Laboratories and makers of fluid equipment need a cheap male Luer plug to close unused female Luer ports on stopcocks, manifolds, filter housings and tubing adapters. An open port drips, draws in air and lets in dirt. The user wears gloves, often wet, and fits and removes the plug by hand without tools. Some ports have locking lugs and some are plain; one plug must serve both.

Manifold ports sit close together, so the plug must not foul its neighbours. The joint at the port's mouth must stay visible so that a drip can be seen and wiped away.

Plugs are sold by the bag and usually thrown away after use. We expect to sell 1,000,000 a year. Liquids are watery samples, and users rinse plugs with water, 70% ethanol or dilute bleach. Some steam them before use, off the port.

The port is fixed by ISO 594-1 and ISO 80369-7: 4.270 to 4.315 mm at the mouth, narrowing 0.06 mm per mm, at least 7.5 mm deep. A typical hub is polypropylene, 6.4 mm outside. We hold the plug to the same standards' limits for a rigid male fitting: a tip of 3.925 to 3.990 mm, the same taper over at least 7.5 mm, and a tip edge radius of at most 0.5 mm.

| Need | Target or limit |
|---|---|
| Line pressure held, 0 to 40 °C | 3 bar |
| Straight pull resisted once seated, room temperature | at least 20 N |
| Push to seat | at most 40 N |
| Twist to seat or release | at most 100 N mm |
| Width outside the port | within an 8 mm circle |
| Stand-out from port mouth, seated | at most 10 mm |
| Clear gap at port mouth, seated | at least 3 mm |
| Liquid held inside the plug | at most 0.1 ml |
| Steam, off the port | 121 °C |
| Factory cost, tooling spread over five years | at most €0.05 each |

The designer's answer:

**What holds it in**

The pressure load is small. At 3 bar on a mouth of 4.315 mm, the line pushes with 0.3 × 14.6 = 4.4 N. The 20 N pull is the harder case, and it has to be met in plain ports as well as lugged ones.

A threaded collar would hold well on lugs, but a plain port gives it nothing to hold. It would also have to reach round a 6.4 mm hub inside an 8 mm circle, which leaves 0.8 mm a side for clearance, thread and wall. A rubber ring or soft tip would seal at a lighter push, but it adds a second material and a joining step to something that may cost five cents. So I use the taper alone, in one piece. The wall slopes 0.03 a side and dry polypropylene on polypropylene has friction of about 0.25, so the wedge locks itself.

**Which plastic**

The plug must take steam at 121 °C, ethanol and bleach. High-density polyethylene is too close to its melting point at that temperature. Polycarbonate takes the steam, but a cone left wedged is under constant stress, and alcohol and bleach then invite cracking; it also costs more. Medical polypropylene, unpigmented, suits all three and gives a little under the wedge.

**How deep the cone goes**

I set the tip at 3.96 mm and hold it to ±0.03, which stays inside the standard. First contact then comes between (4.270 − 3.99)/0.06 = 4.7 mm and (4.315 − 3.93)/0.06 = 6.4 mm. Seating adds 0.3 mm by pushing and 0.14 mm in a quarter twist, so the seated depth is 5.1 to 6.9 mm. The port is at least 7.5 mm deep, so the tip stays 0.6 mm off its floor at worst and the wedge is the only stop.

A cone of the standard's minimum 7.5 mm would leave a gap of only 0.6 mm at the mouth in the deepest fit. I need 3 mm, so the cone must be at least 9.9 mm long. I make it 10.5 mm, which brings the root to 4.59 mm. The tip edge gets a 0.15 mm radius as a lead-in.

**Hollow, and open at which end**

A solid cone would be 4.6 mm thick at the root. It would cool slowly and sink on the very surface that seals. It would also be stiff. In a middle-sized port, 0.3 mm of travel squeezes the pair by 0.009 mm on the radius. With a stiffness of 1,350 MPa the contact pressure is 0.009 × 1,350/(2.06 × 4.6) = 1.3 MPa, where 4.6 is the combined give of hollow cone and hub. A solid cone cuts that to 3.4, so the same travel gives a third more pressure and the push is harder to judge.

The bore could open at either end. Closed at the tip, the plug would hold no liquid, but the gate would have to go on the tip, in the sample, or off the axis, where the melt splits round the core and can leave a weld line along the seal. With the bore open at the tip, the gate sits on the axis at the rear and the melt runs evenly down the cone. The price is about 57 µl of held liquid, which the brief allows.

The bore is 2.55 mm at the tip, with 0.5° of draft a side, and 12.25 mm deep. That leaves 0.7 mm of wall at the tip and 1.1 mm at the root. A 1.5 mm bore would leave a core pin with (1.5/2.55)⁴ = 12% of the bending stiffness, and a bent pin makes an uneven cone. A 3.2 mm bore would leave only 0.2 mm of wall for an ejector sleeve on the tip face.

The end wall is 1 mm thick. Even at 9 bar its bending stress is below 2 MPa, so pressure doesn't set it. All the melt has to spread through this wall, and that is why I don't thin it.

**Something for wet gloves**

I estimate the twist at 0.25 × 1.9 MPa × 75 mm² × 2.06 mm = 73 N mm. On a round knob of 6.35 mm, a wet glove with friction of 0.2 would need a pinch of 73/(0.2 × 6.35) = 57 N. Wings would help, but a useful span of 12 mm breaks the 8 mm circle. A square lets finger pressure shift toward the corners: with a 1 mm shift on each flat, the pinch falls to about 73/(2 + 0.9) = 25 N. So the grip is 4.65 mm square and 2.6 mm long.

In front of it stands a 6.35 mm flange, 0.65 mm thick. It gives a 0.85 mm ledge at the middle of each flat for the fingers to push against, and keeps them off the cone.

Pulling out is the other problem. After loosening, about 22 N remains, and smooth flats would need 22/(2 × 0.2) = 55 N of pinch. I put a barb across two opposite flats, 4.95 mm over the crests, with a square shoulder 0.17 mm high facing the flange and a ramp running out to the rear. A finger pad pressed into the 1.4 mm between flange and barb then has an edge to pull on; how far that lowers the pinch isn't shown yet and is to be tested in wet gloves. If it stays near 55 N, the shoulder must be made higher.

**Moulding it without marking the seal**

At a million a year this is injection moulding. Sixteen cavities at about 10 s a shot need 62,500 shots, or some 174 hours a year.

The tool parts at the flange's rear face. The cone lies in an unsplit, polished insert in the moving half, so no parting line crosses the seal, and its taper is its own draft. General moulding tolerance won't hold ±0.03 mm, so each insert is gauged and lapped to size. The flange's rim has 1° of draft toward the parting face, and the grip's flats have 1° toward the rear.

The barb shoulders are undercuts, and pulling them straight out would shave them. Two sliding jaws form those flats; the plain pair sits in the fixed half. That is why only two flats carry barbs.

The plug shrinks onto the core pin. A 3.6 mm sleeve pushes it off at the tip face, on 5.1 mm² of flat ring inside the lead-in radius. At an estimated 40 N that is 8 MPa, which warm polypropylene should bear.

The gate is a 0.8 mm pin gate in a well 2.4 mm across and 0.5 mm deep in the rear face. I expect a torn stub of up to 0.4 mm, which stays below the thumb.

There are no bought parts and nothing to assemble. After moulding and gate removal, the plugs settle for a day. Then cones are gauged, samples from each cavity are leak-tested, and the plugs are counted and bagged.

**Check against the brief**

- Standard cone: met as long as gauging holds the ±0.03 mm, since the upper end has no slack. Tip 3.93 to 3.99 mm, taper 0.06 over more than 10 mm, edge radius 0.15 mm.
- 3 bar, 0 to 40 °C: to be tested. I estimate that about 10 N of hold remains at 40 °C after creep, against 4.4 N of thrust.
- Pull of 20 N: to be tested. Worked at 1.9 × 75 × (0.25 − 0.03) = 31 N in a middle port, 27 N in the shallowest fit, both with fresh, dry cones; wet ones may hold less, and so will a wedge that has crept. Both losses must be worked out before release.
- Push of 40 N: to be tested. Worked at 1.3 × 73 × (0.25 + 0.03) = 27 N, and 31 N in the deepest fit.
- Twist of 100 N mm: to be tested. Worked at 73 N mm, and about 85 in the deepest fit, with a 5 N push held; missed if the full seating push is held, as told below.
- 8 mm circle: met, 6.7 mm across the barbed corners, which stand slightly outside the flange.
- Stand-out: met, 8.6 mm at most from a 13.75 mm plug.
- Gap: met, 3.6 mm at least.
- Held liquid: met, 0.057 ml.
- Steam at 121 °C, loose: to be tested on moulded plugs.
- Cost: not costed. One piece of 0.15 g, one material and no assembly serve it; the sliding jaws work against it. Tool, material, moulding and gauging must be priced against 5,000,000 × €0.05 = €250,000 before release.

Some weak spots stay open. Seating depends on technique: below about 3 N of push, the turning cone backs out, and with the full seating push held, I estimate that the twist reaches the 100 N mm limit after only about 15°. The buyer must say whether users can be relied on to ease to 5 N before turning; that answer isn't in yet. If they can't, the grip must be changed to slip below the limit. The plug must not be steamed in its port, because the wedge relaxes. It must not be levered: 21 N sideways on the grip, 6.5 mm from the mouth, puts about 20 MPa into the cone, roughly 0.6 of yield. A lengthwise scratch on the cone can leak. The bag must carry these warnings. The grip's corners are about 2 mm thick, so I'll watch them for sink.

design.py (build123d, millimetres) builds the pieces and their assembly, and ends with product, the parts list, where each made piece names the folder of its shop programs. Its other words: bodies: what moves as one, the first standing still; order: each copy with the way it comes from, and how far; stands: false if it is held, hung or bolted down; yearly: how many are made in a year; spec: the ratings, loads, sizes and flows of such a product.

FILE: design.py
from math import radians, tan

from build123d import *


# Cone: male Luer slip, ISO 594-1 and ISO 80369-7
TIP_D = 3.96  # +-0.03, finer than general moulding: each cone insert is gauged and lapped to size
TAPER = 0.06  # on the diameter
CONE_L = 10.5
TIP_R = 0.15  # lead-in
ROOT_R = 0.1

# Flange
FLANGE_D = 6.35
FLANGE_T = 0.65

# Square grip
GRIP_W = 4.65  # across the flats
GRIP_L = 2.6
CORNER_R = 0.1
DRAFT = 1  # on the flange's rim and the grip's flats

# Barbs across the top and bottom flats: a square shoulder toward the flange, and a ramp that runs out at the rear
BARB_W = 4.95  # over both crests
BARB_L = 1.2

# Well in the rear face, which keeps the gate's stub below the thumb
WELL_D = 2.4
WELL_DEPTH = 0.5
WELL_DRAFT = 30
WELL_R = 0.4

# Blind bore
BORE_D = 2.55
BORE_DRAFT = 0.5
END_WALL = 1  # between the bore and the well
FLOOR_R = 0.4

# Female Luer port of middle size, ISO 594-1, which belongs to other ware
PORT_D = 4.29
PUSH_IN = 0.3  # past first contact
TWIST_IN = 0.14  # deeper in the seating twist; the loosening twist takes it back
TWIST_PUSH = 5  # N, held through the seating twist: under 3 the turning cone backs out

ROOT_D = TIP_D + TAPER * CONE_L
GRIP_Z = CONE_L + FLANGE_T
LENGTH = GRIP_Z + GRIP_L
BARB_Z = LENGTH - BARB_L
WELL_Z = LENGTH - WELL_DEPTH
BORE_L = WELL_Z - END_WALL
REAR_W = GRIP_W - 2 * GRIP_L * tan(radians(DRAFT))
AXIS_HEIGHT = FLANGE_D / 2
CONTACT = (PORT_D - TIP_D) / TAPER
WEDGED = CONTACT + PUSH_IN


def make_plug():
    """One moulding about Z, with the tip's face on z = 0."""
    with BuildPart() as plug:
        # Grip: a square neck and two barbs, with plain side flats and rounded corners
        with BuildSketch(Plane.XZ):
            neck = GRIP_W / 2 - (BARB_Z - GRIP_Z) * tan(radians(DRAFT))
            Polygon((0, GRIP_Z), (GRIP_W / 2, GRIP_Z), (neck, BARB_Z), (BARB_W / 2, BARB_Z), (REAR_W / 2, LENGTH), (0, LENGTH), align=None)
            mirror(about=Plane.YZ)
        extrude(amount=GRIP_W / 2, both=True)
        draft(plug.faces().filter_by(Plane.XZ), Plane.XY.offset(GRIP_Z), DRAFT)
        fillet(plug.edges().filter_by(lambda e: abs(e.tangent_at().Z) > 0.5), CORNER_R)

        # Gate well
        with BuildSketch(Plane.XY.offset(LENGTH)):
            Circle(WELL_D / 2)
        extrude(amount=-WELL_DEPTH, taper=WELL_DRAFT, mode=Mode.SUBTRACT)
        fillet(plug.edges(Select.LAST).sort_by(Axis.Z)[0], WELL_R)

        # Luer cone and flange
        with BuildSketch(Plane.XZ) as profile:
            rim = FLANGE_D / 2 - FLANGE_T * tan(radians(DRAFT))
            Polygon((0, 0), (TIP_D / 2, 0), (ROOT_D / 2, CONE_L), (rim, CONE_L), (FLANGE_D / 2, GRIP_Z), (0, GRIP_Z), align=None)
            fillet(profile.vertices().sort_by_distance((TIP_D / 2, 0))[0], TIP_R)
            fillet(profile.vertices().sort_by_distance((ROOT_D / 2, CONE_L))[0], ROOT_R)
        revolve(axis=Axis.Z)

        # Bore, open at the tip
        with BuildSketch(Plane.XZ) as bore:
            floor = BORE_D / 2 - BORE_L * tan(radians(BORE_DRAFT))
            Polygon((0, 0), (BORE_D / 2, 0), (floor, BORE_L), (0, BORE_L), align=None)
            fillet(bore.vertices().sort_by_distance((floor, BORE_L))[0], FLOOR_R)
        revolve(axis=Axis.Z, mode=Mode.SUBTRACT)
    return plug.part


if __name__ == "__main__":
    assembly = Compound(children=[
        Location((0, 0, AXIS_HEIGHT), (0, 90, 0)) * make_plug(),  # Plug-1
    ])

# Forces are worked for a dry polypropylene hub 6.4 across, at a friction of 0.25
PINCH = {"grip": "Plug-1", "at": [GRIP_Z + GRIP_L / 2, 0, AXIS_HEIGHT], "source": "worked"}
IN_PORT = {**PINCH, "mate": "luer female", "hold": "luer female hub", "by": ["friction of the Luer cone wedged in the port"]}

product = {
    "name": "Male slip Luer plug",
    "yearly": 1000000,
    "pieces": {"Plug": {"folder": "plug", "material": "PP medical", "finish": "translucent white plastic"}},
    "bodies": {"plug": ["Plug-1"]},
    "order": [{"put": ["Plug-1"]}],
    "stands": False,  # held by the port that it closes
    "spec": {
        "size": [LENGTH, FLANGE_D, FLANGE_D],
        "grams": 0.15,
        "mates": [["Plug-1", "luer male"]],
        "wetted": ["Plug-1"],
        "meets": ["water", "ethanol", "bleach", "autoclave"],
        "range_c": [0, 121],  # what the loose plug bears; it is taken out of its port for the autoclave
        "bar": 3,
        "bar_range_c": [0, 40],  # seated under pressure: at 40 C the relaxed wedge holds 10 N against 4 N of thrust
        "loads": [{"in": "Plug-1", "bar": 3}],
        "acts": [
            {"act": "lift", **PINCH, "mate": "bench", "from": 0, "to": 20, "by": ["weight"], "curve": [[0, 0.0015], [20, 0.0015]]},
            {"act": "luer slip on", **IN_PORT, "from": 0, "to": WEDGED, "curve": [[0, 0], [CONTACT, 0], [WEDGED, 27]]},
            # The twists are N mm against degrees about the cone's axis; push_n and advance_mm are along it, into the port
            {"act": f"twist to seat, pushing with {TWIST_PUSH} N", **IN_PORT, "from": 0, "to": 90, "push_n": TWIST_PUSH, "advance_mm": TWIST_IN,
             "curve": [[0, 0], [3, 51], [30, 62], [90, 73]]},
            {"act": "twist to loosen", **IN_PORT, "from": 0, "to": 30, "push_n": 0, "advance_mm": -TWIST_IN,
             "curve": [[0, 0], [3, 73], [30, 51]]},
            {"act": "luer slip off", **IN_PORT, "from": 0, "to": WEDGED, "curve": [[0, 0], [0.05, 22], [PUSH_IN, 0], [WEDGED, 0]]},
        ],
    },
}
